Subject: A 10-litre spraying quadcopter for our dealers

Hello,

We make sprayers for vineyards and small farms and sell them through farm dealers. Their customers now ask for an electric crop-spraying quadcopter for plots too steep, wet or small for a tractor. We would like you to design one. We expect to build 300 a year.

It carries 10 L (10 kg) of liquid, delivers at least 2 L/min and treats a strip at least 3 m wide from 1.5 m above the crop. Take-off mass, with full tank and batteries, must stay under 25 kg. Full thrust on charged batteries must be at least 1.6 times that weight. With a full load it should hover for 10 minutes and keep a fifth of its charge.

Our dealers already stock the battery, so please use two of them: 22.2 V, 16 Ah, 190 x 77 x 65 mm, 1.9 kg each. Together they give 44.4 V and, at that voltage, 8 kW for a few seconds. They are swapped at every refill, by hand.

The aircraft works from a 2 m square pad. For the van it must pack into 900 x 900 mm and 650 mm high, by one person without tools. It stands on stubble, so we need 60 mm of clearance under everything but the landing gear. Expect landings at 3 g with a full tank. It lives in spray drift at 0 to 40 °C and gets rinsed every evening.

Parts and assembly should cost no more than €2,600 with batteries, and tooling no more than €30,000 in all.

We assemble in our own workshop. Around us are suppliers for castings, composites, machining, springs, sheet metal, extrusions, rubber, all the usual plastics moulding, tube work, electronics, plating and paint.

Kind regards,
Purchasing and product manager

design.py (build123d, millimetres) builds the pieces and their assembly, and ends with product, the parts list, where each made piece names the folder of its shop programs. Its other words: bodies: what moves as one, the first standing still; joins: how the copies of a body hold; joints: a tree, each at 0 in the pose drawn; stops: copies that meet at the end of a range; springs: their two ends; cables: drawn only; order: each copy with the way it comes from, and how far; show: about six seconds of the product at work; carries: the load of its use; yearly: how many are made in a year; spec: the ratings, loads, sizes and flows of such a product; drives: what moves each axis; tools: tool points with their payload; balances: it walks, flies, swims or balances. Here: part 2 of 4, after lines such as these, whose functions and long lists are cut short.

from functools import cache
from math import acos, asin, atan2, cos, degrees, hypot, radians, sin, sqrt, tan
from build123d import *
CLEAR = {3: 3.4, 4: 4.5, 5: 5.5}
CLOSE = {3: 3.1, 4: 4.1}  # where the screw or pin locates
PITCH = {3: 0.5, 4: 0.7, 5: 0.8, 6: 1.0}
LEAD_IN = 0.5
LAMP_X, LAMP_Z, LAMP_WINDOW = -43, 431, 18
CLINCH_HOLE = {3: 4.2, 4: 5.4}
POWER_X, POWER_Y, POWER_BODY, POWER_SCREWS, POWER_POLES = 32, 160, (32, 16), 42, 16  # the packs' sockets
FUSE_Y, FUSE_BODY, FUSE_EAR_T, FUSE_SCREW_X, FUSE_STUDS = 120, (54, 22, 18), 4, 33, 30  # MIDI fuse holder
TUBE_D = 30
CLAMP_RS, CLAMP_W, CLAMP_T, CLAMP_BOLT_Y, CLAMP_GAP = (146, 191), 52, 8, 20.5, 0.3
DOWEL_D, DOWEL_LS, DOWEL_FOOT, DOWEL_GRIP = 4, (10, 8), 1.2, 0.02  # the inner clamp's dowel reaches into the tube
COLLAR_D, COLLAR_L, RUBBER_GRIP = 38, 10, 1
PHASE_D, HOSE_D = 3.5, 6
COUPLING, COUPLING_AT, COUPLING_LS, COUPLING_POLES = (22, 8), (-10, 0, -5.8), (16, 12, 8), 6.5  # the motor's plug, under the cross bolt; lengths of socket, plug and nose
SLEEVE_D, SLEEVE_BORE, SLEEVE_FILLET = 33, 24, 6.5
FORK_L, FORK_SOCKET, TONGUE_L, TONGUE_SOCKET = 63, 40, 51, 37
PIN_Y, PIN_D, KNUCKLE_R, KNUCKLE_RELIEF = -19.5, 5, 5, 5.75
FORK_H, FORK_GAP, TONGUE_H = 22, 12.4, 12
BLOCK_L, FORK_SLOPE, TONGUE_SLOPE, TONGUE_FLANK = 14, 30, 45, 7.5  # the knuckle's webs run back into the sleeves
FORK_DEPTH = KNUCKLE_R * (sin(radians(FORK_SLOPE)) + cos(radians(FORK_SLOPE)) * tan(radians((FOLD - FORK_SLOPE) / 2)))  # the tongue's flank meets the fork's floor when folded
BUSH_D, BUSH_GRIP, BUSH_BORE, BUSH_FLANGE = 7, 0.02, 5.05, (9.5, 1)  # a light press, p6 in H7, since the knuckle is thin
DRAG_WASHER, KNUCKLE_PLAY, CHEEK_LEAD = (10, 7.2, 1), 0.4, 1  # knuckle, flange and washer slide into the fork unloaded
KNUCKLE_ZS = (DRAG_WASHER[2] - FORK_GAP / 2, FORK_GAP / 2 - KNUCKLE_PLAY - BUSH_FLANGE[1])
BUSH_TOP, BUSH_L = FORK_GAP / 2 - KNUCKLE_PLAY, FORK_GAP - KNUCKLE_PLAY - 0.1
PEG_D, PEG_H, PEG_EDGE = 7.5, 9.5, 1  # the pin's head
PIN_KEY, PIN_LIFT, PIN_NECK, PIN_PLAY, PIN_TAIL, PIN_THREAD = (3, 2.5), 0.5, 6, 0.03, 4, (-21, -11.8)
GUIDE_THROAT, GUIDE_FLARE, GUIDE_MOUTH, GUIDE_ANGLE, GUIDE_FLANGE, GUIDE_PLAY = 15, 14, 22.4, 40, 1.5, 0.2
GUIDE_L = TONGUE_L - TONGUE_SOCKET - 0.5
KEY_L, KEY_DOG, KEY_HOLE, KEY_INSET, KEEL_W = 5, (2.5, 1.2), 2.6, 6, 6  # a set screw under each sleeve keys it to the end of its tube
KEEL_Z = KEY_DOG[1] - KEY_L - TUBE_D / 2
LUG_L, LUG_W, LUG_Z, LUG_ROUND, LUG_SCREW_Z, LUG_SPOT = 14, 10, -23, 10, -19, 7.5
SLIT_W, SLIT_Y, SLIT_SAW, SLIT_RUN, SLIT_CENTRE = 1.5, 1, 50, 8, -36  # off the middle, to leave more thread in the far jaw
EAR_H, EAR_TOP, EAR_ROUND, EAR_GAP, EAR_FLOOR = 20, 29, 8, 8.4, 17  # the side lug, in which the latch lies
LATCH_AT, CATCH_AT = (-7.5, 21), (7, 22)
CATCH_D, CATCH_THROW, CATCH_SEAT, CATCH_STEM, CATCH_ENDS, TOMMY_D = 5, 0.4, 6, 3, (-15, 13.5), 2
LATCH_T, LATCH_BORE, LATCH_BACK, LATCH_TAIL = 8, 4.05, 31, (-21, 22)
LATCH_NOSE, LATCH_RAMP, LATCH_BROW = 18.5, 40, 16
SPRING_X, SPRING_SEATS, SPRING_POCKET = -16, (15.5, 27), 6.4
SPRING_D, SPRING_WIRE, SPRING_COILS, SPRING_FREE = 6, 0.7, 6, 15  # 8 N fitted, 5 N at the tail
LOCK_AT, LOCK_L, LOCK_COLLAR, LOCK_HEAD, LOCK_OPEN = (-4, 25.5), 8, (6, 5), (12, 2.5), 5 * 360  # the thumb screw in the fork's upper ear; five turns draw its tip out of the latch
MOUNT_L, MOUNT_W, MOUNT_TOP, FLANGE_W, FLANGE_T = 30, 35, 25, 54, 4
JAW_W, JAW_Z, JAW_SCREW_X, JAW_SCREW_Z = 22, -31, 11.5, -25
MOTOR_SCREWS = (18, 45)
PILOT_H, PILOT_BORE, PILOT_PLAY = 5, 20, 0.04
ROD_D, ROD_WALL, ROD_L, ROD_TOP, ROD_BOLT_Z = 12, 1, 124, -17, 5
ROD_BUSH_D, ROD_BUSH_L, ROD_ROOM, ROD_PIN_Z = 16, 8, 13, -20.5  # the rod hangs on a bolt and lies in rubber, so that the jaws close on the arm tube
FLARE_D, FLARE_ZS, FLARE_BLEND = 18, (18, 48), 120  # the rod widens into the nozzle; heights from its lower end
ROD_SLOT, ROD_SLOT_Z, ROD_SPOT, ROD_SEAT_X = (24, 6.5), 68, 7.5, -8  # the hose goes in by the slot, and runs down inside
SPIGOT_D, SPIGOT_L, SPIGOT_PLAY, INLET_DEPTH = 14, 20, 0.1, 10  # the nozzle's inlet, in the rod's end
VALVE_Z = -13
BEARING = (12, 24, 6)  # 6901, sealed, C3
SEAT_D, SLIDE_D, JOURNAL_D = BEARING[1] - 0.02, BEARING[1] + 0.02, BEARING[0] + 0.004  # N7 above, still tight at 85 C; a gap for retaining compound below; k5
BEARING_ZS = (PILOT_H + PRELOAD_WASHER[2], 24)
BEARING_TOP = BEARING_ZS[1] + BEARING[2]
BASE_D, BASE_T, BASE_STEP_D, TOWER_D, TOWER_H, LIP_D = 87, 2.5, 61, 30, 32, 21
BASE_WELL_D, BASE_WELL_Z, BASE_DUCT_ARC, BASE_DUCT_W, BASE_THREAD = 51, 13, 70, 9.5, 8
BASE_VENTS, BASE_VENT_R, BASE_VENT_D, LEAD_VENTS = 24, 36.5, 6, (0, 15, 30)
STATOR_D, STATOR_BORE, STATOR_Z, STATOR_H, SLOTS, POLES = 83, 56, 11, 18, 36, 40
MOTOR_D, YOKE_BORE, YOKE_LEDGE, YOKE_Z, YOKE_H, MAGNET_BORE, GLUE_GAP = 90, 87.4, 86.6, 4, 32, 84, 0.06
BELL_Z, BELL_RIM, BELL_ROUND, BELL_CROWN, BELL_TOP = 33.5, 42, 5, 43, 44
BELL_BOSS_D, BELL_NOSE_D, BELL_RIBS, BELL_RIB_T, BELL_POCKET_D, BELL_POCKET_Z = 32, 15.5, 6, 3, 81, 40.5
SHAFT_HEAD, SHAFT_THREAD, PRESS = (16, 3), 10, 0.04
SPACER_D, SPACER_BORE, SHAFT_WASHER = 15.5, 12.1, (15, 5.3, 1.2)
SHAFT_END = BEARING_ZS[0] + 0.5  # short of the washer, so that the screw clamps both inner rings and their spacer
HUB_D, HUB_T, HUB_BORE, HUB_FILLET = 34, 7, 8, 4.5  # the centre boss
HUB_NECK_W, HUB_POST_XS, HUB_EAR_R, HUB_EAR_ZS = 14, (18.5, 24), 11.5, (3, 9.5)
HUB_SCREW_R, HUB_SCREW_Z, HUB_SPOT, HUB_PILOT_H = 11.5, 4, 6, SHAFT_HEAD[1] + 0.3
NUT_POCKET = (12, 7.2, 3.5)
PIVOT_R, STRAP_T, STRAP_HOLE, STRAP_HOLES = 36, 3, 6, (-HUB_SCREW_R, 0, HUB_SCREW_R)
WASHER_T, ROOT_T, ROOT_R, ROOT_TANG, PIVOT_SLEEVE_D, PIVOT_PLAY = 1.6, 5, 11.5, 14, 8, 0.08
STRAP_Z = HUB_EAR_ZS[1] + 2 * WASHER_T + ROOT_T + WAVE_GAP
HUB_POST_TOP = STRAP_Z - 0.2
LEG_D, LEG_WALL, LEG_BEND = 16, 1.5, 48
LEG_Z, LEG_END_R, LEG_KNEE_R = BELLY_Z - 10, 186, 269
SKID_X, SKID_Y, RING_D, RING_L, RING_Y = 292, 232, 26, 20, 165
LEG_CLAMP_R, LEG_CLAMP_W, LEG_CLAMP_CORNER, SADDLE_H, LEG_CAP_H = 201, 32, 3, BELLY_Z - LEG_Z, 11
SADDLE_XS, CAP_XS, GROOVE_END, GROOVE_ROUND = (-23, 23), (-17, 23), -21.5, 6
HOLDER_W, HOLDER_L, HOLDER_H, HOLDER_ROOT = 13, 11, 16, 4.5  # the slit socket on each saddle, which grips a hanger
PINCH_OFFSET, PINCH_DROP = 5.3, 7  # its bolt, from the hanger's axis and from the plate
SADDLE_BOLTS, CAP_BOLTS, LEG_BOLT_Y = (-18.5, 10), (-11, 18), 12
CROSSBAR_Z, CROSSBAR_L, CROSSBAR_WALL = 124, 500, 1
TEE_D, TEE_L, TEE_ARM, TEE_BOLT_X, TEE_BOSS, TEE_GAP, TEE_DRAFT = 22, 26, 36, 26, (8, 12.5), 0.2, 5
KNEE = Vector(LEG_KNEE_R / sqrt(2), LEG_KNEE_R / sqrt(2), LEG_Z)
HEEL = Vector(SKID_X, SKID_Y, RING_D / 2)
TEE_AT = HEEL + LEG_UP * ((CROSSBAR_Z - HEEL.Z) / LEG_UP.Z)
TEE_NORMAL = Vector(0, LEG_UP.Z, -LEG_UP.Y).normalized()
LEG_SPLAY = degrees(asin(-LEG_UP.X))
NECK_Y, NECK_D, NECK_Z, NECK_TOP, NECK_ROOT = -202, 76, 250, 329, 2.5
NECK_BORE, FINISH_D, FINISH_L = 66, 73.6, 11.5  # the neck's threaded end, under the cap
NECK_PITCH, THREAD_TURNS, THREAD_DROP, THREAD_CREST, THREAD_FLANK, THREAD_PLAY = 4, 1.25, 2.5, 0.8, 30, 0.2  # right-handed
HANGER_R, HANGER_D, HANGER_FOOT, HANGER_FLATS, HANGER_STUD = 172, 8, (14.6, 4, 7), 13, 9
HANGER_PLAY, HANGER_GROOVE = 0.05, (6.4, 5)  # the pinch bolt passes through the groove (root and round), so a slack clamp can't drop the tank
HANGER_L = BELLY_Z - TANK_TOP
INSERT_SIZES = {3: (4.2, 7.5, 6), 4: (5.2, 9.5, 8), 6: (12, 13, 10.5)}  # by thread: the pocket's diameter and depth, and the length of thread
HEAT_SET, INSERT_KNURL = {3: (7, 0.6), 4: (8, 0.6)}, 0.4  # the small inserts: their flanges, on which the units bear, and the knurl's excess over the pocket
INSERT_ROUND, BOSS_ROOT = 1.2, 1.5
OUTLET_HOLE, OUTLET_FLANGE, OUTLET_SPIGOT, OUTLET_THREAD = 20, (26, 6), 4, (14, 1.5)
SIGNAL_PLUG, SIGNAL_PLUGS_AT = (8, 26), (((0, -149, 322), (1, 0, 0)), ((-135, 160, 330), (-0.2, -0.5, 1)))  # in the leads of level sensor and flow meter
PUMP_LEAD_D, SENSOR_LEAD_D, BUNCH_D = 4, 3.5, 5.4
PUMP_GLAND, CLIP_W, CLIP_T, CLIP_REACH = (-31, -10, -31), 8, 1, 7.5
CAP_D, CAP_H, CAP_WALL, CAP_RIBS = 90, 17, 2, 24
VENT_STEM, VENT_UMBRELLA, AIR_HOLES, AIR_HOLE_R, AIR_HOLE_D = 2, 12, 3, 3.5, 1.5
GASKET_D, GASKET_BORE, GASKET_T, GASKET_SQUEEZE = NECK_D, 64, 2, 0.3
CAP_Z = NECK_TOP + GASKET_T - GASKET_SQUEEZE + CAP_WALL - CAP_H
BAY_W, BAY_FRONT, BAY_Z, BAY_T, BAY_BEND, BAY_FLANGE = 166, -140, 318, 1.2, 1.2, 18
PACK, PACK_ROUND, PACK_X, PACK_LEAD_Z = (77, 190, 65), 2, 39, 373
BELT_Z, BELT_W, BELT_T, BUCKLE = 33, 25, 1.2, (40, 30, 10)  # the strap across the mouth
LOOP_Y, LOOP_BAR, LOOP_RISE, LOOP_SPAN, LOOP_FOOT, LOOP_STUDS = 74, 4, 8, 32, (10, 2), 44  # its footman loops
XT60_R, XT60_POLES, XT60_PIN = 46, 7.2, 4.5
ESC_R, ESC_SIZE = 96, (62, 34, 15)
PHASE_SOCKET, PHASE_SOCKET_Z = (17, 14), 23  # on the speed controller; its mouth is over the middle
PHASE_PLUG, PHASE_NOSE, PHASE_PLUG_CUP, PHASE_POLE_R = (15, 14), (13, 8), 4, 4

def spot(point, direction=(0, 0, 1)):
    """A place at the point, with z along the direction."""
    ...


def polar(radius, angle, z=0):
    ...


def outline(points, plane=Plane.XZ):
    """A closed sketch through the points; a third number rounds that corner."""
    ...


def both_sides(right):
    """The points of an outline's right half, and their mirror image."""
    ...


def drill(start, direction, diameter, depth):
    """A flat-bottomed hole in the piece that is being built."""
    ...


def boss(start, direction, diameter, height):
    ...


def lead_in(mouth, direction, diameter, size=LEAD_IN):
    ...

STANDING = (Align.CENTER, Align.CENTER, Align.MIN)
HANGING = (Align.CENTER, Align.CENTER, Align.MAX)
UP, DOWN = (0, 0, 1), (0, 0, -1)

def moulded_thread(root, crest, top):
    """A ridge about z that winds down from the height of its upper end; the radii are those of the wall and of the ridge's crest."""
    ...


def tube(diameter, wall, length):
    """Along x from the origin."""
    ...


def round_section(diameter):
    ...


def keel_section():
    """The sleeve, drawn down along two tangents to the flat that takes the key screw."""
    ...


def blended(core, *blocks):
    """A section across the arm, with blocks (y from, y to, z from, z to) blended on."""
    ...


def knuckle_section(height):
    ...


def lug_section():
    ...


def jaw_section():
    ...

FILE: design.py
def pinch_screw(way, length):
    """Where the head of a sleeve's pinch screw bears."""
    return Vector(way * (length - LUG_L / 2), LUG_W / 2, LUG_SCREW_Z)


def key_screw(way, length, socket):
    return Vector(way * (length - socket + KEY_INSET), 0, KEEL_Z)


def web_flank(way):
    """Where the slope of a half's web begins and ends, seen from above: the fork's leaves the knuckle on a tangent, the tongue's after a flat."""
    start = polar(KNUCKLE_R, -90 - FORK_SLOPE) if way < 0 else Vector(TONGUE_FLANK, -KNUCKLE_R)
    rise = (BLOCK_L - abs(start.X)) * tan(radians(FORK_SLOPE if way < 0 else TONGUE_SLOPE))
    return Vector(start.X, PIN_Y + start.Y), Vector(way * BLOCK_L, PIN_Y + start.Y + rise)


def hinge_half(way, length, socket, knuckle_h):
    """What fork and tongue share: a slit and keyed sleeve toward way, the knuckle on its web, and two ears for a pin of the latch."""
    out, screw, (start, end), beyond = Vector(way, 0, 0), pinch_screw(way, length), web_flank(way), PIN_Y - 2 * KNUCKLE_R
    with BuildPart() as half:
        extrude(knuckle_section(knuckle_h), BLOCK_L, dir=out)
        fillet(half.edges().filter_by(Axis.Z).group_by(Axis.Y)[-1].sort_by_distance(out * length)[0], EAR_ROUND)
        extrude(outline([(0, beyond), (0, start.Y), (start.X, start.Y), (end.X, end.Y), (end.X, beyond)], Plane.XY), SLEEVE_D, both=True, mode=Mode.SUBTRACT)
        with Locations((0, PIN_Y)):
            Cylinder(KNUCKLE_R, knuckle_h)
        extrude(blended(round_section(SLEEVE_D)), length - socket, dir=out)
        extrude(Pos(out * (length - socket)) * blended(keel_section()), socket - LUG_L, dir=out)
        extrude(Pos(out * (length - LUG_L)) * lug_section(), LUG_L, dir=out)
        with BuildSketch(Plane.XZ):
            with Locations((screw.X, LUG_SCREW_Z)):
                Rectangle(LUG_L, SLEEVE_D, align=(Align.CENTER, Align.MAX))
            with Locations((screw.X, LUG_Z + LUG_ROUND)):
                Circle(LUG_ROUND, mode=Mode.SUBTRACT)
        extrude(amount=SLEEVE_D, both=True, mode=Mode.SUBTRACT)
        drill(out * length, -out, TUBE_D, socket + GUIDE_FLANGE)
        lead_in(out * length, -out, TUBE_D)
        drill((0, 0, 0), out, SLEEVE_BORE, length)
        lead_in((0, 0, 0), out, SLEEVE_BORE)
        with Locations((0, EAR_FLOOR)):
            Box(2 * length, EAR_TOP, EAR_GAP, align=(Align.CENTER, Align.MIN, Align.CENTER), mode=Mode.SUBTRACT)
        with BuildSketch(Plane.XZ.offset(-SLIT_Y)):
            with Locations((way * (length - SLIT_RUN + SLIT_SAW / 2), SLIT_CENTRE)):
                SlotCenterToCenter(SLIT_SAW, SLIT_SAW)
        extrude(amount=SLIT_W / 2, both=True, mode=Mode.SUBTRACT)
        drill(screw, (0, 1, 0), LUG_SPOT, SLEEVE_D)
        drill(screw, (0, -1, 0), CLEAR[4], LUG_W / 2 - SLIT_Y)
        drill(screw, (0, -1, 0), 4, SLEEVE_D)
        drill(key_screw(way, length, socket), UP, 4, SLEEVE_D / 2)
    return half.part


def make_hinge_fork():
    nose, cheek, flare = KNUCKLE_R - CHEEK_LEAD, FORK_GAP / 2, 2 * CHEEK_LEAD
    with BuildPart() as fork:
        add(hinge_half(-1, FORK_L, FORK_SOCKET, FORK_H))
        Box(2 * FORK_DEPTH, SLEEVE_D, FORK_GAP, align=(Align.CENTER, Align.MAX, Align.CENTER), mode=Mode.SUBTRACT)
        extrude(outline([(nose, -cheek), (nose + flare, -cheek - flare), (nose + flare, cheek + flare), (nose, cheek)]), SLEEVE_D, both=True, mode=Mode.SUBTRACT)
        with Locations((0, PIN_Y)):
            Hole(PIN_D / 2)
        drill((0, PIN_Y, 0), UP, PIN_NECK, FORK_H / 2)
        lead_in((0, PIN_Y, FORK_H / 2), DOWN, PIN_NECK)
        with Locations(LATCH_AT):
            Hole((DOWEL_D - DOWEL_GRIP) / 2)
        drill((SPRING_X, SPRING_SEATS[0], 0), (0, 1, 0), SPRING_POCKET, 5)
        drill((*LOCK_AT, 0), UP, 3, EAR_H)
    return fork.part


def make_hinge_tongue():
    with BuildPart() as tongue:
        add(hinge_half(1, TONGUE_L, TONGUE_SOCKET, TONGUE_H))
        with Locations(CATCH_AT):
            Hole(CLOSE[CATCH_STEM] / 2)
        drill((*CATCH_AT, 0), UP, CATCH_SEAT, EAR_H)
        for z, way in zip(KNUCKLE_ZS, (DOWN, UP)):
            drill((0, PIN_Y, z), way, 2 * KNUCKLE_RELIEF, SLEEVE_D)
        with Locations((0, PIN_Y)):
            Hole(BUSH_D / 2)
    return tongue.part


def bush(outside, bore, length):
    with BuildPart() as sleeve:
        Cylinder(outside / 2, length, align=STANDING)
        chamfer(sleeve.edges().filter_by(GeomType.CIRCLE), 0.2)
        Hole(bore / 2)
    return sleeve.part


BUSH_PROFILE = [
    ((BUSH_D + BUSH_GRIP) / 2 - 0.3, 0), ((BUSH_D + BUSH_GRIP) / 2, 0.3), ((BUSH_D + BUSH_GRIP) / 2, BUSH_L - BUSH_FLANGE[1]), (BUSH_FLANGE[0] / 2, BUSH_L - BUSH_FLANGE[1]),
    (BUSH_FLANGE[0] / 2, BUSH_L - 0.3), (BUSH_FLANGE[0] / 2 - 0.3, BUSH_L)]


def make_hinge_bush():
    """Its flange takes the pin's step, and its foot centres the drag washer. It goes in wet with sealant, so that no spray gets between bronze and aluminium.."""
    with BuildPart() as sleeve:
        revolve(outline([(BUSH_BORE / 2, 0), *BUSH_PROFILE, (BUSH_BORE / 2, BUSH_L)]))
    return sleeve.part


PEG_Z, PIN_SHOULDER = FORK_H / 2 + PIN_LIFT, PIN_LIFT - FORK_H / 2
PIN_TOP = PEG_Z + PEG_H
PIN_PROFILE = [
    (PIN_TAIL / 2 - LEAD_IN, PIN_THREAD[0]), (PIN_TAIL / 2, PIN_THREAD[0] + LEAD_IN), (PIN_TAIL / 2, PIN_SHOULDER), ((PIN_D - PIN_PLAY) / 2, PIN_SHOULDER + LEAD_IN),
    ((PIN_D - PIN_PLAY) / 2, BUSH_TOP), ((PIN_NECK - PIN_PLAY) / 2, BUSH_TOP), ((PIN_NECK - PIN_PLAY) / 2, PEG_Z), (PEG_D / 2, PEG_Z),
    (PEG_D / 2, PIN_TOP - PEG_EDGE), (PEG_D / 2 - PEG_EDGE, PIN_TOP)]


def make_hinge_pin():
    """Its head stands clear of the fork: the discs under the fork draw its step onto the bush, and so the knuckle onto its fibre washer."""
    with BuildPart() as pin:
        revolve(outline([(0, PIN_THREAD[0]), *PIN_PROFILE, (0, PIN_TOP)]))
        drill((0, 0, PIN_TOP), DOWN, PIN_KEY[0] - 0.1, PIN_KEY[1] + 1)
        key_socket(PIN_TOP, *PIN_KEY)
    return pin.part


GUIDE_OUTSIDE = [
    ((SLEEVE_BORE - GUIDE_PLAY) / 2 - 0.3, GUIDE_L), ((SLEEVE_BORE - GUIDE_PLAY) / 2, GUIDE_L - 0.3), ((SLEEVE_BORE - GUIDE_PLAY) / 2, GUIDE_FLANGE),
    (TUBE_D / 2 - GUIDE_PLAY, GUIDE_FLANGE), (TUBE_D / 2 - GUIDE_PLAY, 0)]
GUIDE_BORE = [
    (GUIDE_MOUTH / 2, GUIDE_L), (GUIDE_THROAT / 2, GUIDE_L - (GUIDE_MOUTH - GUIDE_THROAT) / 2 / tan(radians(GUIDE_ANGLE)), GUIDE_FLARE),
    (GUIDE_THROAT / 2, 2 * LEAD_IN), (GUIDE_THROAT / 2 + 2 * LEAD_IN, 0)]


def make_cable_guide():
    """One lines each half of the hinge, held by the tube's end. Its bell mouth keeps leads and hose off the metal, and their bend at R 20 or more.."""
    with BuildPart() as guide:
        revolve(outline(GUIDE_OUTSIDE + GUIDE_BORE[::-1]))
    return guide.part


CATCH_JOURNAL = CATCH_SEAT - PILOT_PLAY


def make_catch_pin():
    """An eccentric: turned by a tommy bar until the latch just drops in, and locked by its nut. Drawn in the middle of its range."""
    with BuildPart() as pin:
        boss((0, 0, EAR_GAP / 2), UP, CATCH_JOURNAL, CATCH_ENDS[1] - EAR_GAP / 2)
        with Locations((0, -CATCH_THROW)):
            Cylinder(CATCH_D / 2, EAR_GAP)
        boss((0, 0, 0), DOWN, CATCH_STEM, -CATCH_ENDS[0])
        chamfer(pin.edges().sort_by(Axis.Z)[0], LEAD_IN)
        drill((0, -CATCH_SEAT, CATCH_ENDS[1] - TOMMY_D), (0, 1, 0), TOMMY_D, 2 * CATCH_SEAT)
    return pin.part


def make_latch():
    """Drawn where it lies on the hinge. The hook's long flat face draws the catch in as it falls; its pivot is inside the line of pull, so that load keeps it shut."""
    (px, py), (cx, cy), (tx, ty) = LATCH_AT, CATCH_AT, LATCH_TAIL
    face, throat = cx + CATCH_D / 2 + 0.03, cy + CATCH_D / 2 + 0.5
    shape = [
        (tx, ty), (px - 4.2, ty, 2.2), (px - 3.2, EAR_FLOOR + 0.8, 3), (px + 2.5, EAR_FLOOR), (px + 6.5, EAR_FLOOR), (cx - 5.5, throat, 2.2), (face, throat, 2.2),
        (face, LATCH_NOSE), (face + 1.5, LATCH_NOSE), (LATCH_BROW, LATCH_NOSE + (LATCH_BROW - face - 1.5) * tan(radians(LATCH_RAMP)), 2),
        (LATCH_BROW - 2, LATCH_BACK, 6), (px, LATCH_BACK, 30), (tx, LATCH_BACK - 2, 3)]
    with BuildPart() as latch:
        extrude(outline(shape, Plane.XY), LATCH_T / 2, both=True)
        with Locations(LATCH_AT):
            Hole(LATCH_BORE / 2)
        drill((SPRING_X, SPRING_SEATS[1], 0), (0, -1, 0), SPRING_POCKET, 10)
        drill((*LOCK_AT, -LATCH_T), UP, CLEAR[3], 2 * LATCH_T)
    return latch.part


def make_latch_spring():
    with BuildPart() as spring:
        Cylinder(SPRING_D / 2, SPRING_SEATS[1] - SPRING_SEATS[0], align=STANDING)
        Hole(SPRING_D / 2 - SPRING_WIRE)
    return spring.part


def make_motor_mount():
    with BuildPart() as mount:
        extrude(jaw_section(), MOUNT_L / 2, both=True)
        Box(MOUNT_L, MOUNT_W, MOUNT_TOP, align=STANDING)
        with Locations((0, 0, MOUNT_TOP)):
            Box(MOUNT_L, FLANGE_W, FLANGE_T, align=HANGING)
            Cylinder((SLIDE_D - PILOT_PLAY) / 2, PILOT_H, align=STANDING)
        chamfer(mount.edges().sort_by(Axis.Z)[-1], LEAD_IN)
        drill((0, 0, MOUNT_TOP), UP, PILOT_BORE, PILOT_H)
        with GridLocations(*MOTOR_SCREWS, 2, 2):
            Hole(CLEAR[4] / 2)
        Cylinder(TUBE_D / 2, 2 * MOUNT_L, rotation=(0, 90, 0), mode=Mode.SUBTRACT)
        lead_in((-MOUNT_L / 2, 0, 0), (1, 0, 0), TUBE_D)
        drill((0, 0, ROD_TOP), DOWN, ROD_ROOM, -JAW_Z)
        drill((0, 0, JAW_Z), UP, ROD_BUSH_D, ROD_BUSH_L)
        lead_in((0, 0, JAW_Z), UP, ROD_BUSH_D)
        Box(MOUNT_L, SLIT_W, -JAW_Z, align=HANGING, mode=Mode.SUBTRACT)
        for z in (0, ROD_PIN_Z):
            drill((0, -MOUNT_W, z), (0, 1, 0), CLOSE[3], 2 * MOUNT_W)
        for side in (1, -1):
            drill((side * JAW_SCREW_X, 0, JAW_SCREW_Z), (0, 1, 0), CLEAR[3], JAW_W)
            drill((side * JAW_SCREW_X, 0, JAW_SCREW_Z), (0, -1, 0), 3, JAW_W)
    return mount.part


# Motors: base, bell, yoke and shaft have their origin under the middle of the base

BASE_PROFILE = [
    (BASE_D / 2 - 1.5, 0), (BASE_D / 2, 1.5), (BASE_D / 2, BASE_T), (BASE_STEP_D / 2, BASE_T), (BASE_STEP_D / 2, STATOR_Z), (STATOR_BORE / 2 - GLUE_GAP / 2, STATOR_Z),
    (STATOR_BORE / 2 - GLUE_GAP / 2, STATOR_Z + STATOR_H - LEAD_IN), (STATOR_BORE / 2 - GLUE_GAP / 2 - LEAD_IN, STATOR_Z + STATOR_H), (TOWER_D / 2, STATOR_Z + STATOR_H), (TOWER_D / 2, TOWER_H)]
BASE_BORE = [
    (SLIDE_D / 2 + LEAD_IN, 0), (SLIDE_D / 2, LEAD_IN), (SLIDE_D / 2, BEARING_ZS[1] - 1), (SEAT_D / 2, BEARING_ZS[1]), (SEAT_D / 2, BEARING_TOP),
    (LIP_D / 2, BEARING_TOP), (LIP_D / 2, TOWER_H)]


def make_motor_base():
    with BuildPart() as base:
        revolve(outline(BASE_PROFILE + BASE_BORE[::-1]))
        with BuildSketch(Plane.XY.offset(BASE_WELL_Z)):
            Circle(BASE_WELL_D / 2)
            Circle(TOWER_D / 2, mode=Mode.SUBTRACT)
        extrude(amount=STATOR_H, mode=Mode.SUBTRACT)
        with BuildSketch():
            for start in (-BASE_DUCT_ARC / 2, 180 - BASE_DUCT_ARC / 2):
                SlotArc(Edge.make_circle((BASE_WELL_D + TOWER_D) / 4, start_angle=start, end_angle=start + BASE_DUCT_ARC), BASE_DUCT_W)
        extrude(amount=BASE_WELL_Z, mode=Mode.SUBTRACT)
        with PolarLocations(BASE_VENT_R, BASE_VENTS):
            Hole(BASE_VENT_D / 2)
        with GridLocations(*MOTOR_SCREWS, 2, 2):
            Cylinder(2, BASE_THREAD, align=STANDING, mode=Mode.SUBTRACT)
            Cylinder((4 - PITCH[4]) / 2, BASE_THREAD + 2, align=STANDING, mode=Mode.SUBTRACT)
    return base.part


def make_bearing_spacer():
    """Between the inner rings: it backs the upper one while the shaft is pressed in, and keeps the screw's force off the balls."""
    return bush(SPACER_D, SPACER_BORE, BEARING_ZS[1] - BEARING_ZS[0] - BEARING[2])


BELL_SEAT, BELL_SPIGOT_R = YOKE_Z + YOKE_H, (YOKE_BORE - GLUE_GAP) / 2
BELL_UNDER = [(BELL_NOSE_D / 2, BEARING_TOP), (BELL_NOSE_D / 2, BELL_Z), (BELL_SPIGOT_R - LEAD_IN, BELL_Z), (BELL_SPIGOT_R, BELL_Z + LEAD_IN), (BELL_SPIGOT_R, BELL_SEAT), (MOTOR_D / 2, BELL_SEAT)]
BELL_OVER = [(BELL_BOSS_D / 2, BELL_TOP), (BELL_BOSS_D / 2, BELL_CROWN), (MOTOR_D / 2, BELL_RIM, BELL_ROUND)]
HUB_SCREWS = [polar(HUB_SCREW_R, angle) for angle in range(0, 360, 90)]


def make_motor_bell():
    """Balanced with its yoke and magnets, by putty in a pocket."""
    with BuildPart() as bell:
        revolve(outline([(0, BEARING_TOP), *BELL_UNDER, *BELL_OVER[::-1], (0, BELL_TOP)]))
        Hole(BEARING[0] / 2)
        lead_in((0, 0, BELL_TOP), DOWN, BEARING[0])
        with BuildSketch(Plane.XY.offset(BELL_POCKET_Z)) as pockets:  # the ribs between them fan the windings
            Circle(BELL_POCKET_D / 2)
            Circle(BELL_BOSS_D / 2, mode=Mode.SUBTRACT)
            with PolarLocations(0, BELL_RIBS // 2, 0, 180):
                Rectangle(MOTOR_D, BELL_RIB_T, mode=Mode.SUBTRACT)
            fillet(pockets.vertices(), 4.5)
        extrude(amount=BELL_Z - BELL_POCKET_Z, mode=Mode.SUBTRACT)
        with Locations(HUB_SCREWS):
            Hole(3 / 2)
    return bell.part


def make_motor_yoke():
    with BuildPart() as yoke:
        with Locations((0, 0, YOKE_Z)):
            Cylinder(MOTOR_D / 2, YOKE_H, align=STANDING)
        Hole(YOKE_LEDGE / 2)
        drill((0, 0, STATOR_Z), UP, YOKE_BORE, YOKE_H)  # the magnets stand on the step
    return yoke.part


SHAFT_PROFILE = [
    (JOURNAL_D / 2 - LEAD_IN, SHAFT_END), (JOURNAL_D / 2, SHAFT_END + LEAD_IN), (JOURNAL_D / 2, BEARING_TOP), ((BEARING[0] + PRESS) / 2, BEARING_TOP + 1),
    ((BEARING[0] + PRESS) / 2, BELL_TOP), ((SHAFT_HEAD[0] - PILOT_PLAY) / 2, BELL_TOP), ((SHAFT_HEAD[0] - PILOT_PLAY) / 2, BELL_TOP + SHAFT_HEAD[1] - LEAD_IN),
    (SHAFT_HEAD[0] / 2 - LEAD_IN, BELL_TOP + SHAFT_HEAD[1])]


def make_motor_shaft():
    """Its head takes the thrust and centres the hub."""
    with BuildPart() as shaft:
        revolve(outline([(0, SHAFT_END), *SHAFT_PROFILE, (0, BELL_TOP + SHAFT_HEAD[1])]))
        drill((0, 0, SHAFT_END), UP, 5, SHAFT_THREAD + 2)
        drill((0, 0, SHAFT_END), UP, 5 - PITCH[5], SHAFT_THREAD + 5)
    return shaft.part


# Propeller hubs


def strap_plan():
    """A bar with a round ear about each pivot."""
    with BuildSketch() as plan:
        Rectangle(2 * PIVOT_R, HUB_NECK_W)
        with GridLocations(2 * PIVOT_R, 0, 2, 1):
            Circle(HUB_EAR_R)
        fillet([v for v in plan.vertices() if abs(v.Y) > 1], HUB_FILLET)
    return plan.sketch


def make_hub():
    """A round boss with two arms. The window lies between its posts, which stop the blades when they are folded, or lag at a start."""
    (inner, outer), (under, over) = HUB_POST_XS, HUB_EAR_ZS
    with BuildPart() as hub:
        with BuildSketch() as plan:
            add(strap_plan())
            Circle(HUB_D / 2)
            fillet([v for v in plan.vertices() if abs(v.X) < HUB_D / 2 - 1], HUB_FILLET)
        extrude(amount=HUB_POST_TOP)
        with Locations((0, 0, HUB_T)):
            Box(2 * inner, 2 * HUB_D, HUB_POST_TOP, align=STANDING, mode=Mode.SUBTRACT)
        for height, align in ((over, STANDING), (under, HANGING)):
            with Locations([(side * (outer + HUB_D / 2), 0, height) for side in (1, -1)]):
                Box(HUB_D, HUB_D, HUB_POST_TOP, align=align, mode=Mode.SUBTRACT)
        Hole(HUB_BORE / 2)
        drill((0, 0, 0), UP, SHAFT_HEAD[0], HUB_PILOT_H)
        lead_in((0, 0, 0), UP, SHAFT_HEAD[0])
        with Locations([screw + Vector(0, 0, HUB_T) for screw in HUB_SCREWS]):
            CounterBoreHole(CLEAR[3] / 2, HUB_SPOT / 2, HUB_T - HUB_SCREW_Z)
        with BuildSketch(Plane.XY.offset(under)):
            with GridLocations(2 * PIVOT_R, 0, 2, 1):
                SlotOverall(*NUT_POCKET[:2])
        extrude(amount=NUT_POCKET[2], mode=Mode.SUBTRACT)
        with GridLocations(2 * PIVOT_R, 0, 2, 1):
            Hole(CLOSE[4] / 2)
    return hub.part


def make_hub_strap():
    with BuildPart() as strap:
        extrude(strap_plan(), STRAP_T)
        with Locations([(x, 0) for x in STRAP_HOLES]):
            Hole(STRAP_HOLE / 2)
        with GridLocations(2 * PIVOT_R, 0, 2, 1):
            Hole(CLOSE[4] / 2)
    return strap.part


def make_pivot_sleeve():
    """The bolt clamps it solid between hub and strap."""
    return bush(PIVOT_SLEEVE_D, CLOSE[4], STRAP_Z - HUB_EAR_ZS[1])


# Landing gear

SKID_PATH = [polar(LEG_END_R, -45, LEG_Z), Vector(KNEE.X, -KNEE.Y, KNEE.Z), Vector(HEEL.X, -HEEL.Y, HEEL.Z), HEEL, KNEE, polar(LEG_END_R, 45, LEG_Z)]


def flipped(vector, sx, sy):
    return Vector(sx * vector.X, sy * vector.Y, vector.Z)

def make_skid():
    """The right one, where it stands: two legs and their runner from one tube."""
    with BuildPart() as skid:
        with BuildLine() as path:
            FilletPolyline(*SKID_PATH, radius=LEG_BEND)
        with BuildSketch(Plane(SKID_PATH[0], z_dir=SKID_PATH[1] - SKID_PATH[0])):
            Circle(LEG_D / 2)
            Circle(LEG_D / 2 - LEG_WALL, mode=Mode.SUBTRACT)
        sweep(path=path.wire())
        for side in (1, -1):
            drill(flipped(TEE_AT - TEE_NORMAL * LEG_D, 1, side), flipped(TEE_NORMAL, 1, side), CLEAR[3], 2 * LEG_D)
    return skid.part


CROSSBAR_BOLTS = [CROSSBAR_L / 2 + side * (TEE_AT.X - TEE_BOLT_X) for side in (1, -1)]


def make_crossbar():
    with BuildPart() as bar:
        add(tube(LEG_D, CROSSBAR_WALL, CROSSBAR_L))
        with Locations([(x, 0) for x in CROSSBAR_BOLTS]):
            Hole(CLEAR[3] / 2)
    return bar.part


def tee_sleeve(start, way, diameter, length):
    """A round about way, its ends drafted toward z."""
    lean = Vector(0, 0, tan(radians(TEE_DRAFT)))
    with BuildPart() as sleeve:
        boss(start - way, way, diameter, length + 2)
        split(bisect_by=Plane(start + way * length, z_dir=way + lean), keep=Keep.BOTTOM)
        split(bisect_by=Plane(start, z_dir=lean - way), keep=Keep.BOTTOM)
    return sleeve.part


def tee_form(hand, outside):
    """The outside of a tee's half, or the two tubes that it holds. The crossbar runs along x, the leg leans from y."""
    leg, bar = Vector(sin(radians(LEG_SPLAY)), hand * cos(radians(LEG_SPLAY)), 0), Vector(1, 0, 0)
    with BuildPart() as form:
        if outside:
            add(tee_sleeve(-leg * TEE_L / 2, leg, TEE_D, TEE_L))
            add(tee_sleeve(Vector(), bar, TEE_D - 0.4, TEE_ARM))
            with Locations((0, 0, 0), (TEE_BOLT_X, 0, 0)):
                Cone(TEE_BOSS[0] / 2 + 1, TEE_BOSS[0] / 2, TEE_BOSS[1], align=STANDING)
        else:
            boss(-leg * TEE_L, leg, LEG_D, 2 * TEE_L)
            boss(bar * 2, bar, LEG_D + 0.05, TEE_ARM)
    return form.part


def make_tee_half(hand=1):
    with BuildPart() as half:
        add(tee_form(hand, True))
        split(bisect_by=Plane.XY.offset(TEE_GAP))
        add(tee_form(hand, False), mode=Mode.SUBTRACT)
        with Locations((0, 0, 0), (TEE_BOLT_X, 0, 0)):
            Hole(CLEAR[3] / 2)
    return half.part


def make_tee_half_mirrored():
    return make_tee_half(-1)


HOLDER_X = HANGER_R - LEG_CLAMP_R
PINCH_AT = Vector(HOLDER_X - PINCH_OFFSET, 0, SADDLE_H - PINCH_DROP)


def clamp_plan(ends):
    with BuildSketch() as plan:
        with Locations((sum(ends) / 2, 0)):
            RectangleRounded(ends[1] - ends[0], LEG_CLAMP_W, LEG_CLAMP_CORNER)
    return plan.face()


def holder_plan():
    with BuildSketch() as plan:
        with Locations((HOLDER_X, 0)):
            Circle(HOLDER_W / 2)
            Rectangle(HOLDER_L, HOLDER_W, align=(Align.MAX, Align.CENTER))
    return plan.face()


def saddle_plan():
    with BuildSketch() as plan:
        add(clamp_plan(SADDLE_XS))
        with Locations((HOLDER_X - HOLDER_L, 0)):
            Rectangle(HOLDER_L - HOLDER_X, HOLDER_W, align=(Align.MIN, Align.CENTER))
        fillet([v for v in plan.vertices() if abs(abs(v.Y) - HOLDER_W / 2) < 1e-4 and v.X > HOLDER_X], HOLDER_ROOT)
    return plan.face()


def leg_clamp(plan, height, groove_end, rows, hole):
    """Half a clamp; the leg runs along x through the origin."""
    run = 2 * SADDLE_XS[1] - groove_end
    with BuildPart() as clamp:
        extrude(Pos(0, 0, CLAMP_GAP) * plan, height - CLAMP_GAP, dir=UP)
        with Locations(spot((groove_end, 0, 0), (1, 0, 0))):
            add(Solid.revolve(outline([(0, 0), (LEG_D / 2, 0, GROOVE_ROUND), (LEG_D / 2, run), (0, run)]), 360, Axis.Z), mode=Mode.SUBTRACT)
        with Locations(leg_holes(rows)):
            Hole(hole / 2)
    return clamp.part


def leg_holes(rows):
    return [(x, side * LEG_BOLT_Y) for x in rows for side in (1, -1)]


def make_leg_saddle():
    """Its socket takes a hanger of the tank, so that the tank's weight and sway go into the leg and four screws, and not into bare plate."""
    with BuildPart() as saddle:
        add(leg_clamp(saddle_plan(), SADDLE_H, GROOVE_END, SADDLE_BOLTS + CAP_BOLTS, 4))
        extrude(Pos(0, 0, SADDLE_H) * holder_plan(), HOLDER_H, dir=DOWN)
        with Locations((HOLDER_X, 0, SADDLE_H)):
            Hole(HANGER_D / 2)
            Box(HOLDER_L, SLIT_W, HOLDER_H, align=(Align.MAX, Align.CENTER, Align.MAX), mode=Mode.SUBTRACT)
        lead_in((HOLDER_X, 0, SADDLE_H - HOLDER_H), UP, HANGER_D)
        drill(PINCH_AT - Vector(0, HOLDER_W / 2, 0), (0, 1, 0), CLOSE[4], HOLDER_W)
    return saddle.part


def make_leg_cap():
    return leg_clamp(clamp_plan(CAP_XS), LEG_CAP_H, CAP_XS[0] - 2 * GROOVE_ROUND, CAP_BOLTS, CLEAR[4])


def make_skid_ring():
    bore = (LEG_D - RUBBER_GRIP) / 2
    with BuildPart() as ring:
        revolve(outline([(bore, -RING_L / 2), (RING_D / 2, -RING_L / 2, 4), (RING_D / 2, RING_L / 2, 4), (bore, RING_L / 2)]))
    return ring.part


# Tank fittings

STEM_D = HANGER_D - HANGER_PLAY
HANGER_PROFILE = [(STEM_D / 2 - LEAD_IN, HANGER_L), (STEM_D / 2, HANGER_L - LEAD_IN), (STEM_D / 2, HANGER_FOOT[2]), (HANGER_FOOT[0] / 2, HANGER_FOOT[1]), (HANGER_FOOT[0] / 2, 0)]
HANGER_RELIEF, HANGER_TIP = (4.6, 2), [(3, 0.7 - HANGER_STUD), (2.3, -HANGER_STUD)]


def make_hanger():
    """It stays in the tank. With the four pinch bolts out, the tank drops out of the saddles, and the body stays shut."""
    neck, run = HANGER_RELIEF
    with BuildPart() as hanger:
        revolve(outline([(0, HANGER_L), *HANGER_PROFILE, (neck / 2, 0), (neck / 2, -run), (3, -run), *HANGER_TIP, (0, -HANGER_STUD)]))
        with BuildSketch():
            Circle(HANGER_FOOT[0])
            RegularPolygon(HANGER_FLATS / 2, 6, major_radius=False, mode=Mode.SUBTRACT)
        extrude(amount=HANGER_FOOT[2], mode=Mode.SUBTRACT)
        with Locations((0, 0, HANGER_L - PINCH_DROP)):
            Torus(sum(HANGER_GROOVE) / 2, HANGER_GROOVE[1] / 2, mode=Mode.SUBTRACT)
    return hanger.part


def make_outlet_bush():
    """Spin-welded into the sump."""
    with BuildPart() as outlet:
        Cylinder(OUTLET_FLANGE[0] / 2, OUTLET_FLANGE[1], align=HANGING)
        Cylinder(OUTLET_HOLE / 2, OUTLET_SPIGOT, align=STANDING)
        chamfer(outlet.edges().sort_by(Axis.Z)[-1], LEAD_IN)
        Hole(OUTLET_THREAD[0] / 2)
    return outlet.part


CAP_ROOF = CAP_H - CAP_WALL
CAP_COLLAR = NECK_TOP - FINISH_L + 0.5 - CAP_Z
CAP_CREST = FINISH_D / 2 + 2 * THREAD_PLAY
CAP_THREAD_TOP = NECK_TOP - THREAD_DROP - THREAD_CREST - (NECK_D / 2 - CAP_CREST) * tan(radians(THREAD_FLANK)) - 0.03 - CAP_Z  # drawn up under the neck's thread


def cap_form(outside):
    """The cap as a solid, or the room under it."""
    skirt, roof, neck, draft = CAP_D / 2 - CAP_WALL, CAP_ROOF, NECK_D / 2 + THREAD_PLAY / 2, 0.3
    with BuildPart() as form:
        if outside:
            revolve(outline([(0, 0), (CAP_D / 2 + draft, 0), (CAP_D / 2, CAP_H, 3), (0, CAP_H)]))
            with PolarLocations(CAP_D / 2 - 0.4, CAP_RIBS):
                Cone(1.8, 1.3, CAP_H - 3, align=STANDING)
        else:
            revolve(outline([
                (0, 0), (skirt + draft, 0), (skirt, roof, 0.8), (neck + CAP_WALL + draft, roof, 0.8), (neck + CAP_WALL, CAP_COLLAR),
                (neck + draft / 2, CAP_COLLAR), (neck, roof), (0, roof)]))
            add(moulded_thread(neck, CAP_CREST, CAP_THREAD_TOP), mode=Mode.SUBTRACT)
            Cylinder(VENT_STEM / 2, CAP_H, align=STANDING)
            with PolarLocations(AIR_HOLE_R, AIR_HOLES):
                Cylinder(AIR_HOLE_D / 2, CAP_H, align=STANDING)
    return form.part


def make_filler_cap():
    with BuildPart() as cap:
        add(cap_form(True))
        add(cap_form(False), mode=Mode.SUBTRACT)
    return cap.part


def make_cap_gasket():
    with BuildPart() as gasket:
        Cylinder((GASKET_D + RUBBER_GRIP) / 2, GASKET_T, align=STANDING)
        Hole(GASKET_BORE / 2)
    return gasket.part


# Standard parts


def key_socket(top, flats, depth):
    with Locations((0, 0, top)):
        add(Solid.extrude(Face(Wire.make_polygon([polar(flats / sqrt(3), a) for a in range(0, 360, 60)])), (0, 0, -depth)), mode=Mode.SUBTRACT)


@cache
def make_cap_screw(size, length):
    """ISO 4762"""
    head, flats = {3: (5.5, 2.5), 4: (7, 3), 5: (8.5, 4)}[size]
    with BuildPart() as screw:
        Cylinder(head / 2, size, align=STANDING)
        chamfer(screw.edges().sort_by(Axis.Z)[-1], size / 10)
        Cylinder(size / 2, length, align=HANGING)
        key_socket(size, flats, size * 0.55)
    return screw.part


@cache
def make_button_screw(size, length):
    """ISO 7380"""
    head, flats = {3: (5.7, 2), 4: (7.6, 2.5), 5: (9.5, 3)}[size]
    high = 0.55 * size
    with BuildPart() as screw:
        revolve(outline([(0, 0), (head / 2, 0), (head / 2, 0.15 * high), (0.45 * head, 0.4 * high), (0.22 * head, high), (0, high)]))
        Cylinder(size / 2, length, align=HANGING)
        key_socket(high, flats, 0.6 * high)
    return screw.part


@cache
def make_nut(size, flats, height, collar=0):
    with BuildPart() as nut:
        with BuildSketch():
            RegularPolygon(flats / 2, 6, major_radius=False)
        extrude(amount=height)
        if collar:
            Cylinder(flats / 2 - 0.2, height + collar, align=STANDING)
        Hole(size / 2)
    return nut.part


def make_dowel(length):
    """ISO 2338"""
    with BuildPart() as dowel:
        Cylinder(DOWEL_D / 2, length, align=STANDING)
        chamfer(dowel.edges().filter_by(GeomType.CIRCLE), 0.3)
    return dowel.part


def make_hanger_insert():
    """Closed at its inner end; the knurl and the groove that anchor it are left off"""
    outside, length, depth = INSERT_SIZES[6]
    with BuildPart() as insert:
        Cylinder(outside / 2, length, align=HANGING)
        fillet(insert.edges().sort_by(Axis.Z)[0], INSERT_ROUND)
        drill((0, 0, 0), DOWN, 6, depth)
    return insert.part


def make_heat_set_insert(size):
    """Pressed in hot until its flange lies flush; the knurl that melts into the pocket's wall is left off"""
    (body, _, length), (flange, thickness) = INSERT_SIZES[size], HEAT_SET[size]
    with BuildPart() as insert:
        Cylinder(body / 2, length, align=HANGING)
        chamfer(insert.edges().sort_by(Axis.Z)[0], 0.3)
        Cylinder(flange / 2, thickness, align=HANGING)
        Hole(size / 2)
    return insert.part


def make_key_screw():
    """ISO 4028, with a short dog"""
    with BuildPart() as screw:
        Cylinder(4 / 2, KEY_L - KEY_DOG[1], align=HANGING)
        Cylinder(KEY_DOG[0] / 2, KEY_L, align=HANGING)
        key_socket(0, 2, 1.5)
    return screw.part


def make_lock_screw():
    """A high thumb screw, its knurl left off. Its tip enters the latch only when the hook is home."""
    with BuildPart() as screw:
        Cylinder(3 / 2, LOCK_L, align=HANGING)
        chamfer(screw.edges().sort_by(Axis.Z)[0], LEAD_IN)
        boss((0, 0, 0), UP, *LOCK_COLLAR)
        boss((0, 0, LOCK_COLLAR[1]), UP, *LOCK_HEAD)
    return screw.part


def make_locknut(size):
    """ISO 10511"""
    return make_nut(size, *{3: (5.5, 2.4, 1.6), 4: (7, 3.2, 1.8), 5: (8, 4.7, 1.5)}[size])


@cache
def make_ring(outside, bore, length):
    """A washer, bearing ring or standoff."""
    with BuildPart() as ring:
        Cylinder(outside / 2, length, align=STANDING)
        Hole(bore / 2)
    return ring.part


@cache
def make_clinch_nut(size):
    with BuildPart() as nut:
        Cylinder({3: 6.3, 4: 7.9}[size] / 2, size / 2, align=STANDING)
        Cylinder(CLINCH_HOLE[size] / 2, 0.9, align=HANGING)
        Hole(size / 2)
    return nut.part


def make_grommet(bore, hole, wall):
    inner, neck, lip = bore / 2, hole / 2, hole / 2 + 1.2
    with BuildPart() as grommet:
        revolve(outline([(inner, -1.5), (lip, -1.5, 0.6), (lip, 0), (neck, 0), (neck, wall), (lip, wall), (lip, wall + 1.5, 0.6), (inner, wall + 1.5)]))
    return grommet.part


def make_cable_tie(size, held, beside=0):
    """Drawn tight round something on the z axis and, if there is one, round a lead that lies beside it toward x. The tail is cut off."""
    width, thickness, head = size
    lead = Vector((held + beside) / 2, 0)
    with BuildPart() as tie:
        with Locations((0, (held + thickness) / 2)):
            Box(width + 2, thickness / 2 + head, width + 2, align=(Align.CENTER, Align.MIN, Align.CENTER))
        for wall, mode in ((thickness, Mode.ADD), (0, Mode.SUBTRACT)):
            with BuildSketch():
                Circle(held / 2 + wall)
                if beside:
                    touch = degrees(acos((held - beside) / (held + beside)))
                    near, far = polar(held / 2 + wall, touch), lead + polar(beside / 2 + wall, touch)
                    add(outline([(near.X, -near.Y), (far.X, -far.Y), (far.X, far.Y), (near.X, near.Y)], Plane.XY))
                    with Locations(lead):
                        Circle(beside / 2 + wall)
            extrude(amount=width / 2, both=True, mode=mode)
    return tie.part


def make_lead_clip():
    """A P-clip that lies on z = 0; the lead runs along y."""
    with BuildPart() as clip:
        with BuildSketch(Plane.XZ):
            with Locations((-CLIP_W / 2, 0)):
                Rectangle(CLIP_REACH + CLIP_W / 2, 2 * CLIP_T, align=Align.MIN)
            with Locations((CLIP_REACH, PUMP_LEAD_D / 2 + CLIP_T)):
                Circle(PUMP_LEAD_D / 2 + CLIP_T)
                Circle(PUMP_LEAD_D / 2, mode=Mode.SUBTRACT)
        extrude(amount=CLIP_W / 2, both=True)
        Hole(CLEAR[3] / 2)
    return clip.part


def make_footman_loop():
    """It stands on z = 0, its round bar along x."""
    width, thickness = LOOP_FOOT
    with BuildPart() as loop:
        with BuildLine(Plane.XZ) as path:
            FilletPolyline(*both_sides([(LOOP_SPAN / 2, thickness), (LOOP_SPAN / 2, LOOP_RISE)]), radius=0.75 * LOOP_BAR)
        with BuildSketch(Plane((LOOP_SPAN / 2, 0, thickness))):
            Circle(LOOP_BAR / 2)
        sweep(path=path.wire())
        with BuildSketch():
            with GridLocations(LOOP_STUDS - LOOP_BAR, 0, 2, 1):
                SlotCenterToCenter(LOOP_BAR, width)
            with GridLocations(LOOP_STUDS, 0, 2, 1):
                Circle(CLEAR[3] / 2, mode=Mode.SUBTRACT)
        extrude(amount=thickness)
    return loop.part


# Bought units


def make_stator_core():
    with BuildPart() as core:
        with BuildSketch(Plane.XY.offset(STATOR_Z)):
            Circle(STATOR_D / 2)
            Circle(STATOR_D / 2 - 1.2, mode=Mode.SUBTRACT)
            with PolarLocations(STATOR_D / 2, SLOTS, 180 / SLOTS):
                Rectangle(4, 1.8, mode=Mode.SUBTRACT)
            with PolarLocations((STATOR_D + STATOR_BORE) / 4, SLOTS):
                Rectangle((STATOR_D - STATOR_BORE) / 2 - 1.5, 2.6)
            Circle(STATOR_BORE / 2 + 3)
            Circle(STATOR_BORE / 2, mode=Mode.SUBTRACT)
        extrude(amount=STATOR_H)
    return core.part


def make_winding():
    """One coil on each tooth."""
    inner, outer = STATOR_BORE / 2 + 3.2, STATOR_D / 2 - 1.5
    with BuildPart() as winding:
        with BuildSketch(Plane.XY.offset(STATOR_Z - 3.5)):
            RegularPolygon(outer, SLOTS, major_radius=False, rotation=180 / SLOTS)
            Circle(inner, mode=Mode.SUBTRACT)
        extrude(amount=STATOR_H + 7)
        with Locations((0, 0, STATOR_Z + STATOR_H / 2)):
            with PolarLocations((inner + outer) / 2, SLOTS):
                Box(14, 2.6, STATOR_H, mode=Mode.SUBTRACT)
        with Locations((0, 0, STATOR_Z + STATOR_H + 1)):
            with PolarLocations((inner + outer) / 2, SLOTS, 180 / SLOTS):
                Box(14, 0.8, 4, align=STANDING, mode=Mode.SUBTRACT)
    return winding.part


def make_magnet_ring():
    with BuildPart() as ring:
        with BuildSketch(Plane.XY.offset(STATOR_Z)):
            Circle((YOKE_BORE - GLUE_GAP) / 2)
            Circle(MAGNET_BORE / 2, mode=Mode.SUBTRACT)
            with PolarLocations(MAGNET_BORE / 2, POLES):
                Rectangle(2.2, 1, mode=Mode.SUBTRACT)
        extrude(amount=STATOR_H)
    return ring.part


def make_nozzle_body():
    """Origin at the rod's end, which takes its spigot with the push-in inlet; the anti-drip valve points along x."""
    spigot = (SPIGOT_D - SPIGOT_PLAY) / 2
    with BuildPart() as body:
        revolve(outline([
            (0, SPIGOT_L), (spigot - LEAD_IN, SPIGOT_L), (spigot, SPIGOT_L - LEAD_IN), (spigot, 0), (FLARE_D / 2, 0), (FLARE_D / 2, -1), (7.5, -5), (7.5, -30),
            (11, -30), (11, -34), (9, -34), (9, -42), (0, -42)]))
        boss((-9, 0, VALVE_Z), (1, 0, 0), 14, 10)
        boss((0, 0, VALVE_Z), (1, 0, 0), 20, 14)
        boss((13, 0, VALVE_Z), (1, 0, 0), 25, 11)
        drill((0, 0, SPIGOT_L), DOWN, HOSE_D, INLET_DEPTH)
        drill((ROD_SEAT_X, 0, ROD_BOLT_Z), (1, 0, 0), 4, 7)
        drill((1.4, 0, VALVE_Z + 5), UP, 3, SPIGOT_L - VALVE_Z)
        drill((-0.5, 0, VALVE_Z + 6.5), (1, 0, 0), 3.4, 26)
        with BuildSketch(Plane.YZ.offset(24)):
            with Locations((0, VALVE_Z)):
                Circle(10)
                Circle(3.5, mode=Mode.SUBTRACT)
        extrude(amount=-3, mode=Mode.SUBTRACT)
        drill((-1, 0, VALVE_Z), (1, 0, 0), 4, 26)
        drill((0, 0, VALVE_Z + 3), DOWN, 4.4, 30)
        drill((0, 0, -42), UP, 10, 14)
    return body.part


def make_valve_knob():
    """Along z from the diaphragm's seat."""
    with BuildPart() as knob:
        revolve(outline([(12.5, -8), (14, -8), (16, -3), (16, 5), (12, 13), (7, 17), (0, 17), (0, 14), (5, 14), (5, 3), (10, 3), (10, 1), (12.5, 1)]))
        with PolarLocations(15.5, 8):
            Cylinder(1.8, 8, align=STANDING)
    return knob.part


def make_disc(diameter, thickness):
    with BuildPart() as disc:
        Cylinder(diameter / 2, thickness, align=STANDING)
    return disc.part


def make_nozzle_cap():
    with BuildPart() as cap:
        revolve(outline([(9, -34), (14.5, -34), (14.5, -41), (12, -43), (10.5, -56), (5, -56), (5, -45), (9, -45)]))
        with PolarLocations(11.5, 6):
            with Locations((0, 0, -42)):
                Cone(1, 2.2, 13, align=HANGING)
    return cap.part


def make_fan_tip():
    """With its strainer; the fan lies across the line of flight."""
    with BuildPart() as tip:
        revolve(outline([(0, -29.5), (4.5, -29.5), (4.5, -42), (8.8, -42), (8.8, -45), (4.9, -45), (4.9, -61, 2), (0, -61)]))
        drill((0, 0, -29.5), DOWN, 6, 27)
        drill((0, 0, -29.5), DOWN, 0.9, 32)
        extrude(outline([(0, -58), (-1.2, -62), (1.2, -62)], Plane.YZ), 6, both=True, mode=Mode.SUBTRACT)
    return tip.part


def make_box(length, width, height, corner=3):
    """A cased module, standing on z = 0."""
    with BuildPart() as case:
        with BuildSketch():
            RectangleRounded(length, width, corner)
        extrude(amount=height)
        chamfer(case.edges().group_by(Axis.Z)[-1], 1)
    return case.part


def make_speed_controller():
    """The motor's socket stands on its lid and faces the arm."""
    diameter, length = PHASE_SOCKET
    with BuildPart() as case:
        add(make_box(*ESC_SIZE))
        with Locations((15, 0, ESC_SIZE[2])):
            with GridLocations(0, 4, 1, 7):
                Box(26, 2, 3, align=HANGING, mode=Mode.SUBTRACT)
        with Locations((-length / 2, 0, 0)):
            Box(length, diameter - 5, PHASE_SOCKET_Z, align=STANDING)
        boss((0, 0, PHASE_SOCKET_Z), (-1, 0, 0), diameter, length)
        drill((0, 0, PHASE_SOCKET_Z), (-1, 0, 0), PHASE_NOSE[0], PHASE_NOSE[1] + 1)
        lead_in((0, 0, PHASE_SOCKET_Z), (-1, 0, 0), PHASE_NOSE[0])
    return case.part


FC_SIZE, PMU_SIZE, RX_SIZE, RADIO_SIZE, GNSS_SIZE = (72, 46, 18), (34, 46, 13), (26, 40, 12), (64, 34, 14), (54, 15)


def make_flight_controller():
    with BuildPart() as case:
        add(make_box(*FC_SIZE))
        with Locations((0, 0, FC_SIZE[2] / 2)):
            with GridLocations(12, FC_SIZE[1], 5, 2):
                Box(9, 1, 5, mode=Mode.SUBTRACT)
    return case.part


def make_satellite_antenna():
    with BuildPart() as puck:
        Cylinder(GNSS_SIZE[0] / 2, GNSS_SIZE[1], align=STANDING)
        fillet(puck.edges().sort_by(Axis.Z)[-1], 6)
    return puck.part


def make_lamp_case():
    with BuildPart() as case:
        Box(LAMP_WINDOW + 8, LAMP_WINDOW + 8, 8, align=HANGING)
        with Locations((0, 4, 0)):
            Box(6, 6, 2, align=HANGING, mode=Mode.SUBTRACT)
        with BuildSketch():  # the flight controller's service socket, micro-USB
            with Locations((0, -4)):
                SlotOverall(7.5, 2.5)
        extrude(amount=-5, mode=Mode.SUBTRACT)
    return case.part


def make_lamp_lens():
    with BuildPart() as lens:
        with Locations((0, 4, -2)):
            Box(6, 6, 3, align=STANDING)
    return lens.part


def make_antenna():
    """Its threaded stub points along y; the whip hangs."""
    with BuildPart() as antenna:
        with Locations((0, -13, 0)):
            add(Solid.revolve(outline([(0, 8), (6, 8, 4), (6.3, -92), (4, -125), (3, -169, 2), (0, -169)]), 360, Axis.Z))
        boss((0, 0, 0), (0, -1, 0), 10, 12)
        boss((0, 0, 0), (0, 1, 0), 6, 8)
    return antenna.part


def make_xt60_socket():
    with BuildPart() as socket:
        Box(8.2, 15.6, 9, align=STANDING)
        with Locations((0, 0, 2)):
            Box(6.6, 14, 8, align=STANDING, mode=Mode.SUBTRACT)
        with GridLocations(0, XT60_POLES, 1, 2):
            Cylinder(XT60_PIN / 2 - 0.1, 3.5, align=HANGING)
    return socket.part


def make_xt60_plug():
    with BuildPart() as plug:
        with Locations((0, 0, 9)):
            Box(8.2, 15.6, 8, align=STANDING)
            Box(6.6 + PRESS, 14 + PRESS, 7, align=HANGING)
    return plug.part


POWER_NOSE = (POWER_BODY[0] - 3, POWER_BODY[1] - 3)


def make_power_socket():
    """Origin on the plate's upper face."""
    with BuildPart() as socket:
        Box(POWER_SCREWS + 9, POWER_BODY[1] + 3, 5, align=STANDING)
        with BuildSketch():
            RectangleRounded(POWER_BODY[0] - 0.6, POWER_BODY[1] - 0.6, 1.5)
        extrude(amount=11, both=True)
        with Locations((0, 0, -2)):
            Box(*POWER_NOSE, 10, align=HANGING, mode=Mode.SUBTRACT)
        with GridLocations(POWER_SCREWS, 0, 2, 1):
            Hole(3 / 2)
    return socket.part


def make_power_plug():
    with BuildPart() as plug:
        with Locations((0, 0, -11)):
            Box(POWER_NOSE[0] + PRESS, POWER_NOSE[1] + PRESS, 9, align=STANDING)
            Box(*POWER_BODY, 14, align=HANGING)
    return plug.part


def make_fuse_holder():
    """Closed; the leads go down to the two studs under its lid."""
    with BuildPart() as holder:
        add(make_box(*FUSE_BODY))
        with BuildSketch():
            SlotCenterToCenter(2 * FUSE_SCREW_X, 12)
        extrude(amount=FUSE_EAR_T)
        with GridLocations(2 * FUSE_SCREW_X, 0, 2, 1):
            Hole(CLEAR[4] / 2)
    return holder.part


def make_phase_plug():
    """Along z from the socket's mouth. It is crimped on the harness once that is through the root tube's disc; the key is inside."""
    with BuildPart() as plug:
        Cylinder(PHASE_PLUG[0] / 2, PHASE_PLUG[1], align=STANDING)
        Cylinder((PHASE_NOSE[0] + PRESS) / 2, PHASE_NOSE[1], align=HANGING)
        drill((0, 0, PHASE_PLUG[1]), DOWN, 2 * PHASE_POLE_R + 4, PHASE_PLUG_CUP)
    return plug.part


def coupling_nose(grip):
    """Round at one end and square at the other, so that it goes in one way only."""
    width, height = (size - 2.5 + grip for size in COUPLING)
    with BuildSketch() as nose:
        SlotOverall(width, height)
        Rectangle(width / 2 - 1, height, align=(Align.MIN, Align.CENTER))
    return nose.sketch


def make_harness_socket():
    """Origin in its mouth. It lies in the arm tube's end, and is drawn out on the harness's slack to change a motor or an arm."""
    with BuildPart() as socket:
        with BuildSketch():
            SlotOverall(*COUPLING)
        extrude(amount=-COUPLING_LS[0])
        extrude(coupling_nose(0), COUPLING_LS[2] + 0.5, dir=DOWN, mode=Mode.SUBTRACT)
    return socket.part


def make_motor_lead_plug():
    with BuildPart() as plug:
        with BuildSketch():
            SlotOverall(*COUPLING)
        extrude(amount=COUPLING_LS[1])
        extrude(coupling_nose(PRESS), COUPLING_LS[2], dir=DOWN)
    return plug.part


def make_signal_plug():
    """A mated pair of sealed plugs, along z."""
    diameter, length = SIGNAL_PLUG
    with BuildPart() as plug:
        Cylinder(diameter / 2 - 1, length)
        Cylinder(diameter / 2, length / 2)
        chamfer(plug.edges().filter_by(GeomType.CIRCLE).sort_by(Axis.Z)[::5], LEAD_IN)
    return plug.part


LEAD_PLUG_END, LEAD_PLUG_CORE = 17, 6


def make_lead_plug():
    """The mated pair of bullet plugs in the pump's lead."""
    with BuildPart() as plug:
        with BuildSketch():
            SlotOverall(13, 8)
        extrude(amount=LEAD_PLUG_END, both=True)
        with BuildSketch():
            SlotOverall(9.5, 3.5)
        extrude(amount=LEAD_PLUG_END, both=True, mode=Mode.SUBTRACT)
        with BuildSketch():
            SlotOverall(15, 10)
        extrude(amount=LEAD_PLUG_CORE, both=True)
    return plug.part


def make_belt():
    """Origin in the bay's middle, at the strap's height. It is threaded through both loops and back to its buckle, and draws the packs against their stop."""
    bar, radius = Vector(BAY_W / 2 + LOOP_RISE, LOOP_Y), LOOP_BAR / 2
    corner = Vector(PACK_X + PACK[0] / 2 - PACK_ROUND, PACK[1] / 2 - PACK_ROUND)
    across = polar(1, degrees(atan2(bar.Y - corner.Y, bar.X - corner.X) + acos((PACK_ROUND + BELT_T) / (bar - corner).length)))
    inside, outside = (corner + across * reach for reach in (PACK_ROUND, PACK_ROUND + 2 * BELT_T))
    flat = lambda *points: outline([(p.X, p.Y) for p in points], Plane.XY)
    with BuildPart() as belt:
        with BuildSketch():
            with Locations((0, corner.Y)):
                SlotCenterToCenter(2 * corner.X, 2 * PACK_ROUND + 4 * BELT_T)
                SlotCenterToCenter(2 * corner.X, 2 * PACK_ROUND, mode=Mode.SUBTRACT)
            add(flat(corner, corner + across * BELT_W, bar, Vector(0, bar.Y), Vector(0, corner.Y)), mode=Mode.SUBTRACT)
            add(flat(bar + across * (radius + BELT_T), outside, inside, bar - across * (radius + BELT_T)))
            with Locations(bar):
                Circle(radius + BELT_T)
                Circle(radius, mode=Mode.SUBTRACT)
            add(flat(bar + across * radius, (2 * bar + 3 * inside + 3 * outside) / 8, bar - across * radius), mode=Mode.SUBTRACT)
            split(bisect_by=Plane.YZ)
            mirror(about=Plane.YZ)
        extrude(amount=BELT_W / 2, both=True)
    return belt.part


def make_buckle():
    """A cam buckle, lying on z = 0 along its strap."""
    length, width, height = BUCKLE
    with BuildPart() as buckle:
        add(make_box(*BUCKLE))
        with Locations((length / 4, 0, height)):
            Box(length, BELT_W + 1, height / 2, align=HANGING, mode=Mode.SUBTRACT)
        extrude(outline([(-length / 4, height / 2), (0, height / 2), (length / 2 - 2, height - 2), (length / 2 - 2, height), (-length / 4, height)]), BELT_W / 2 - 1, both=True)
    return buckle.part
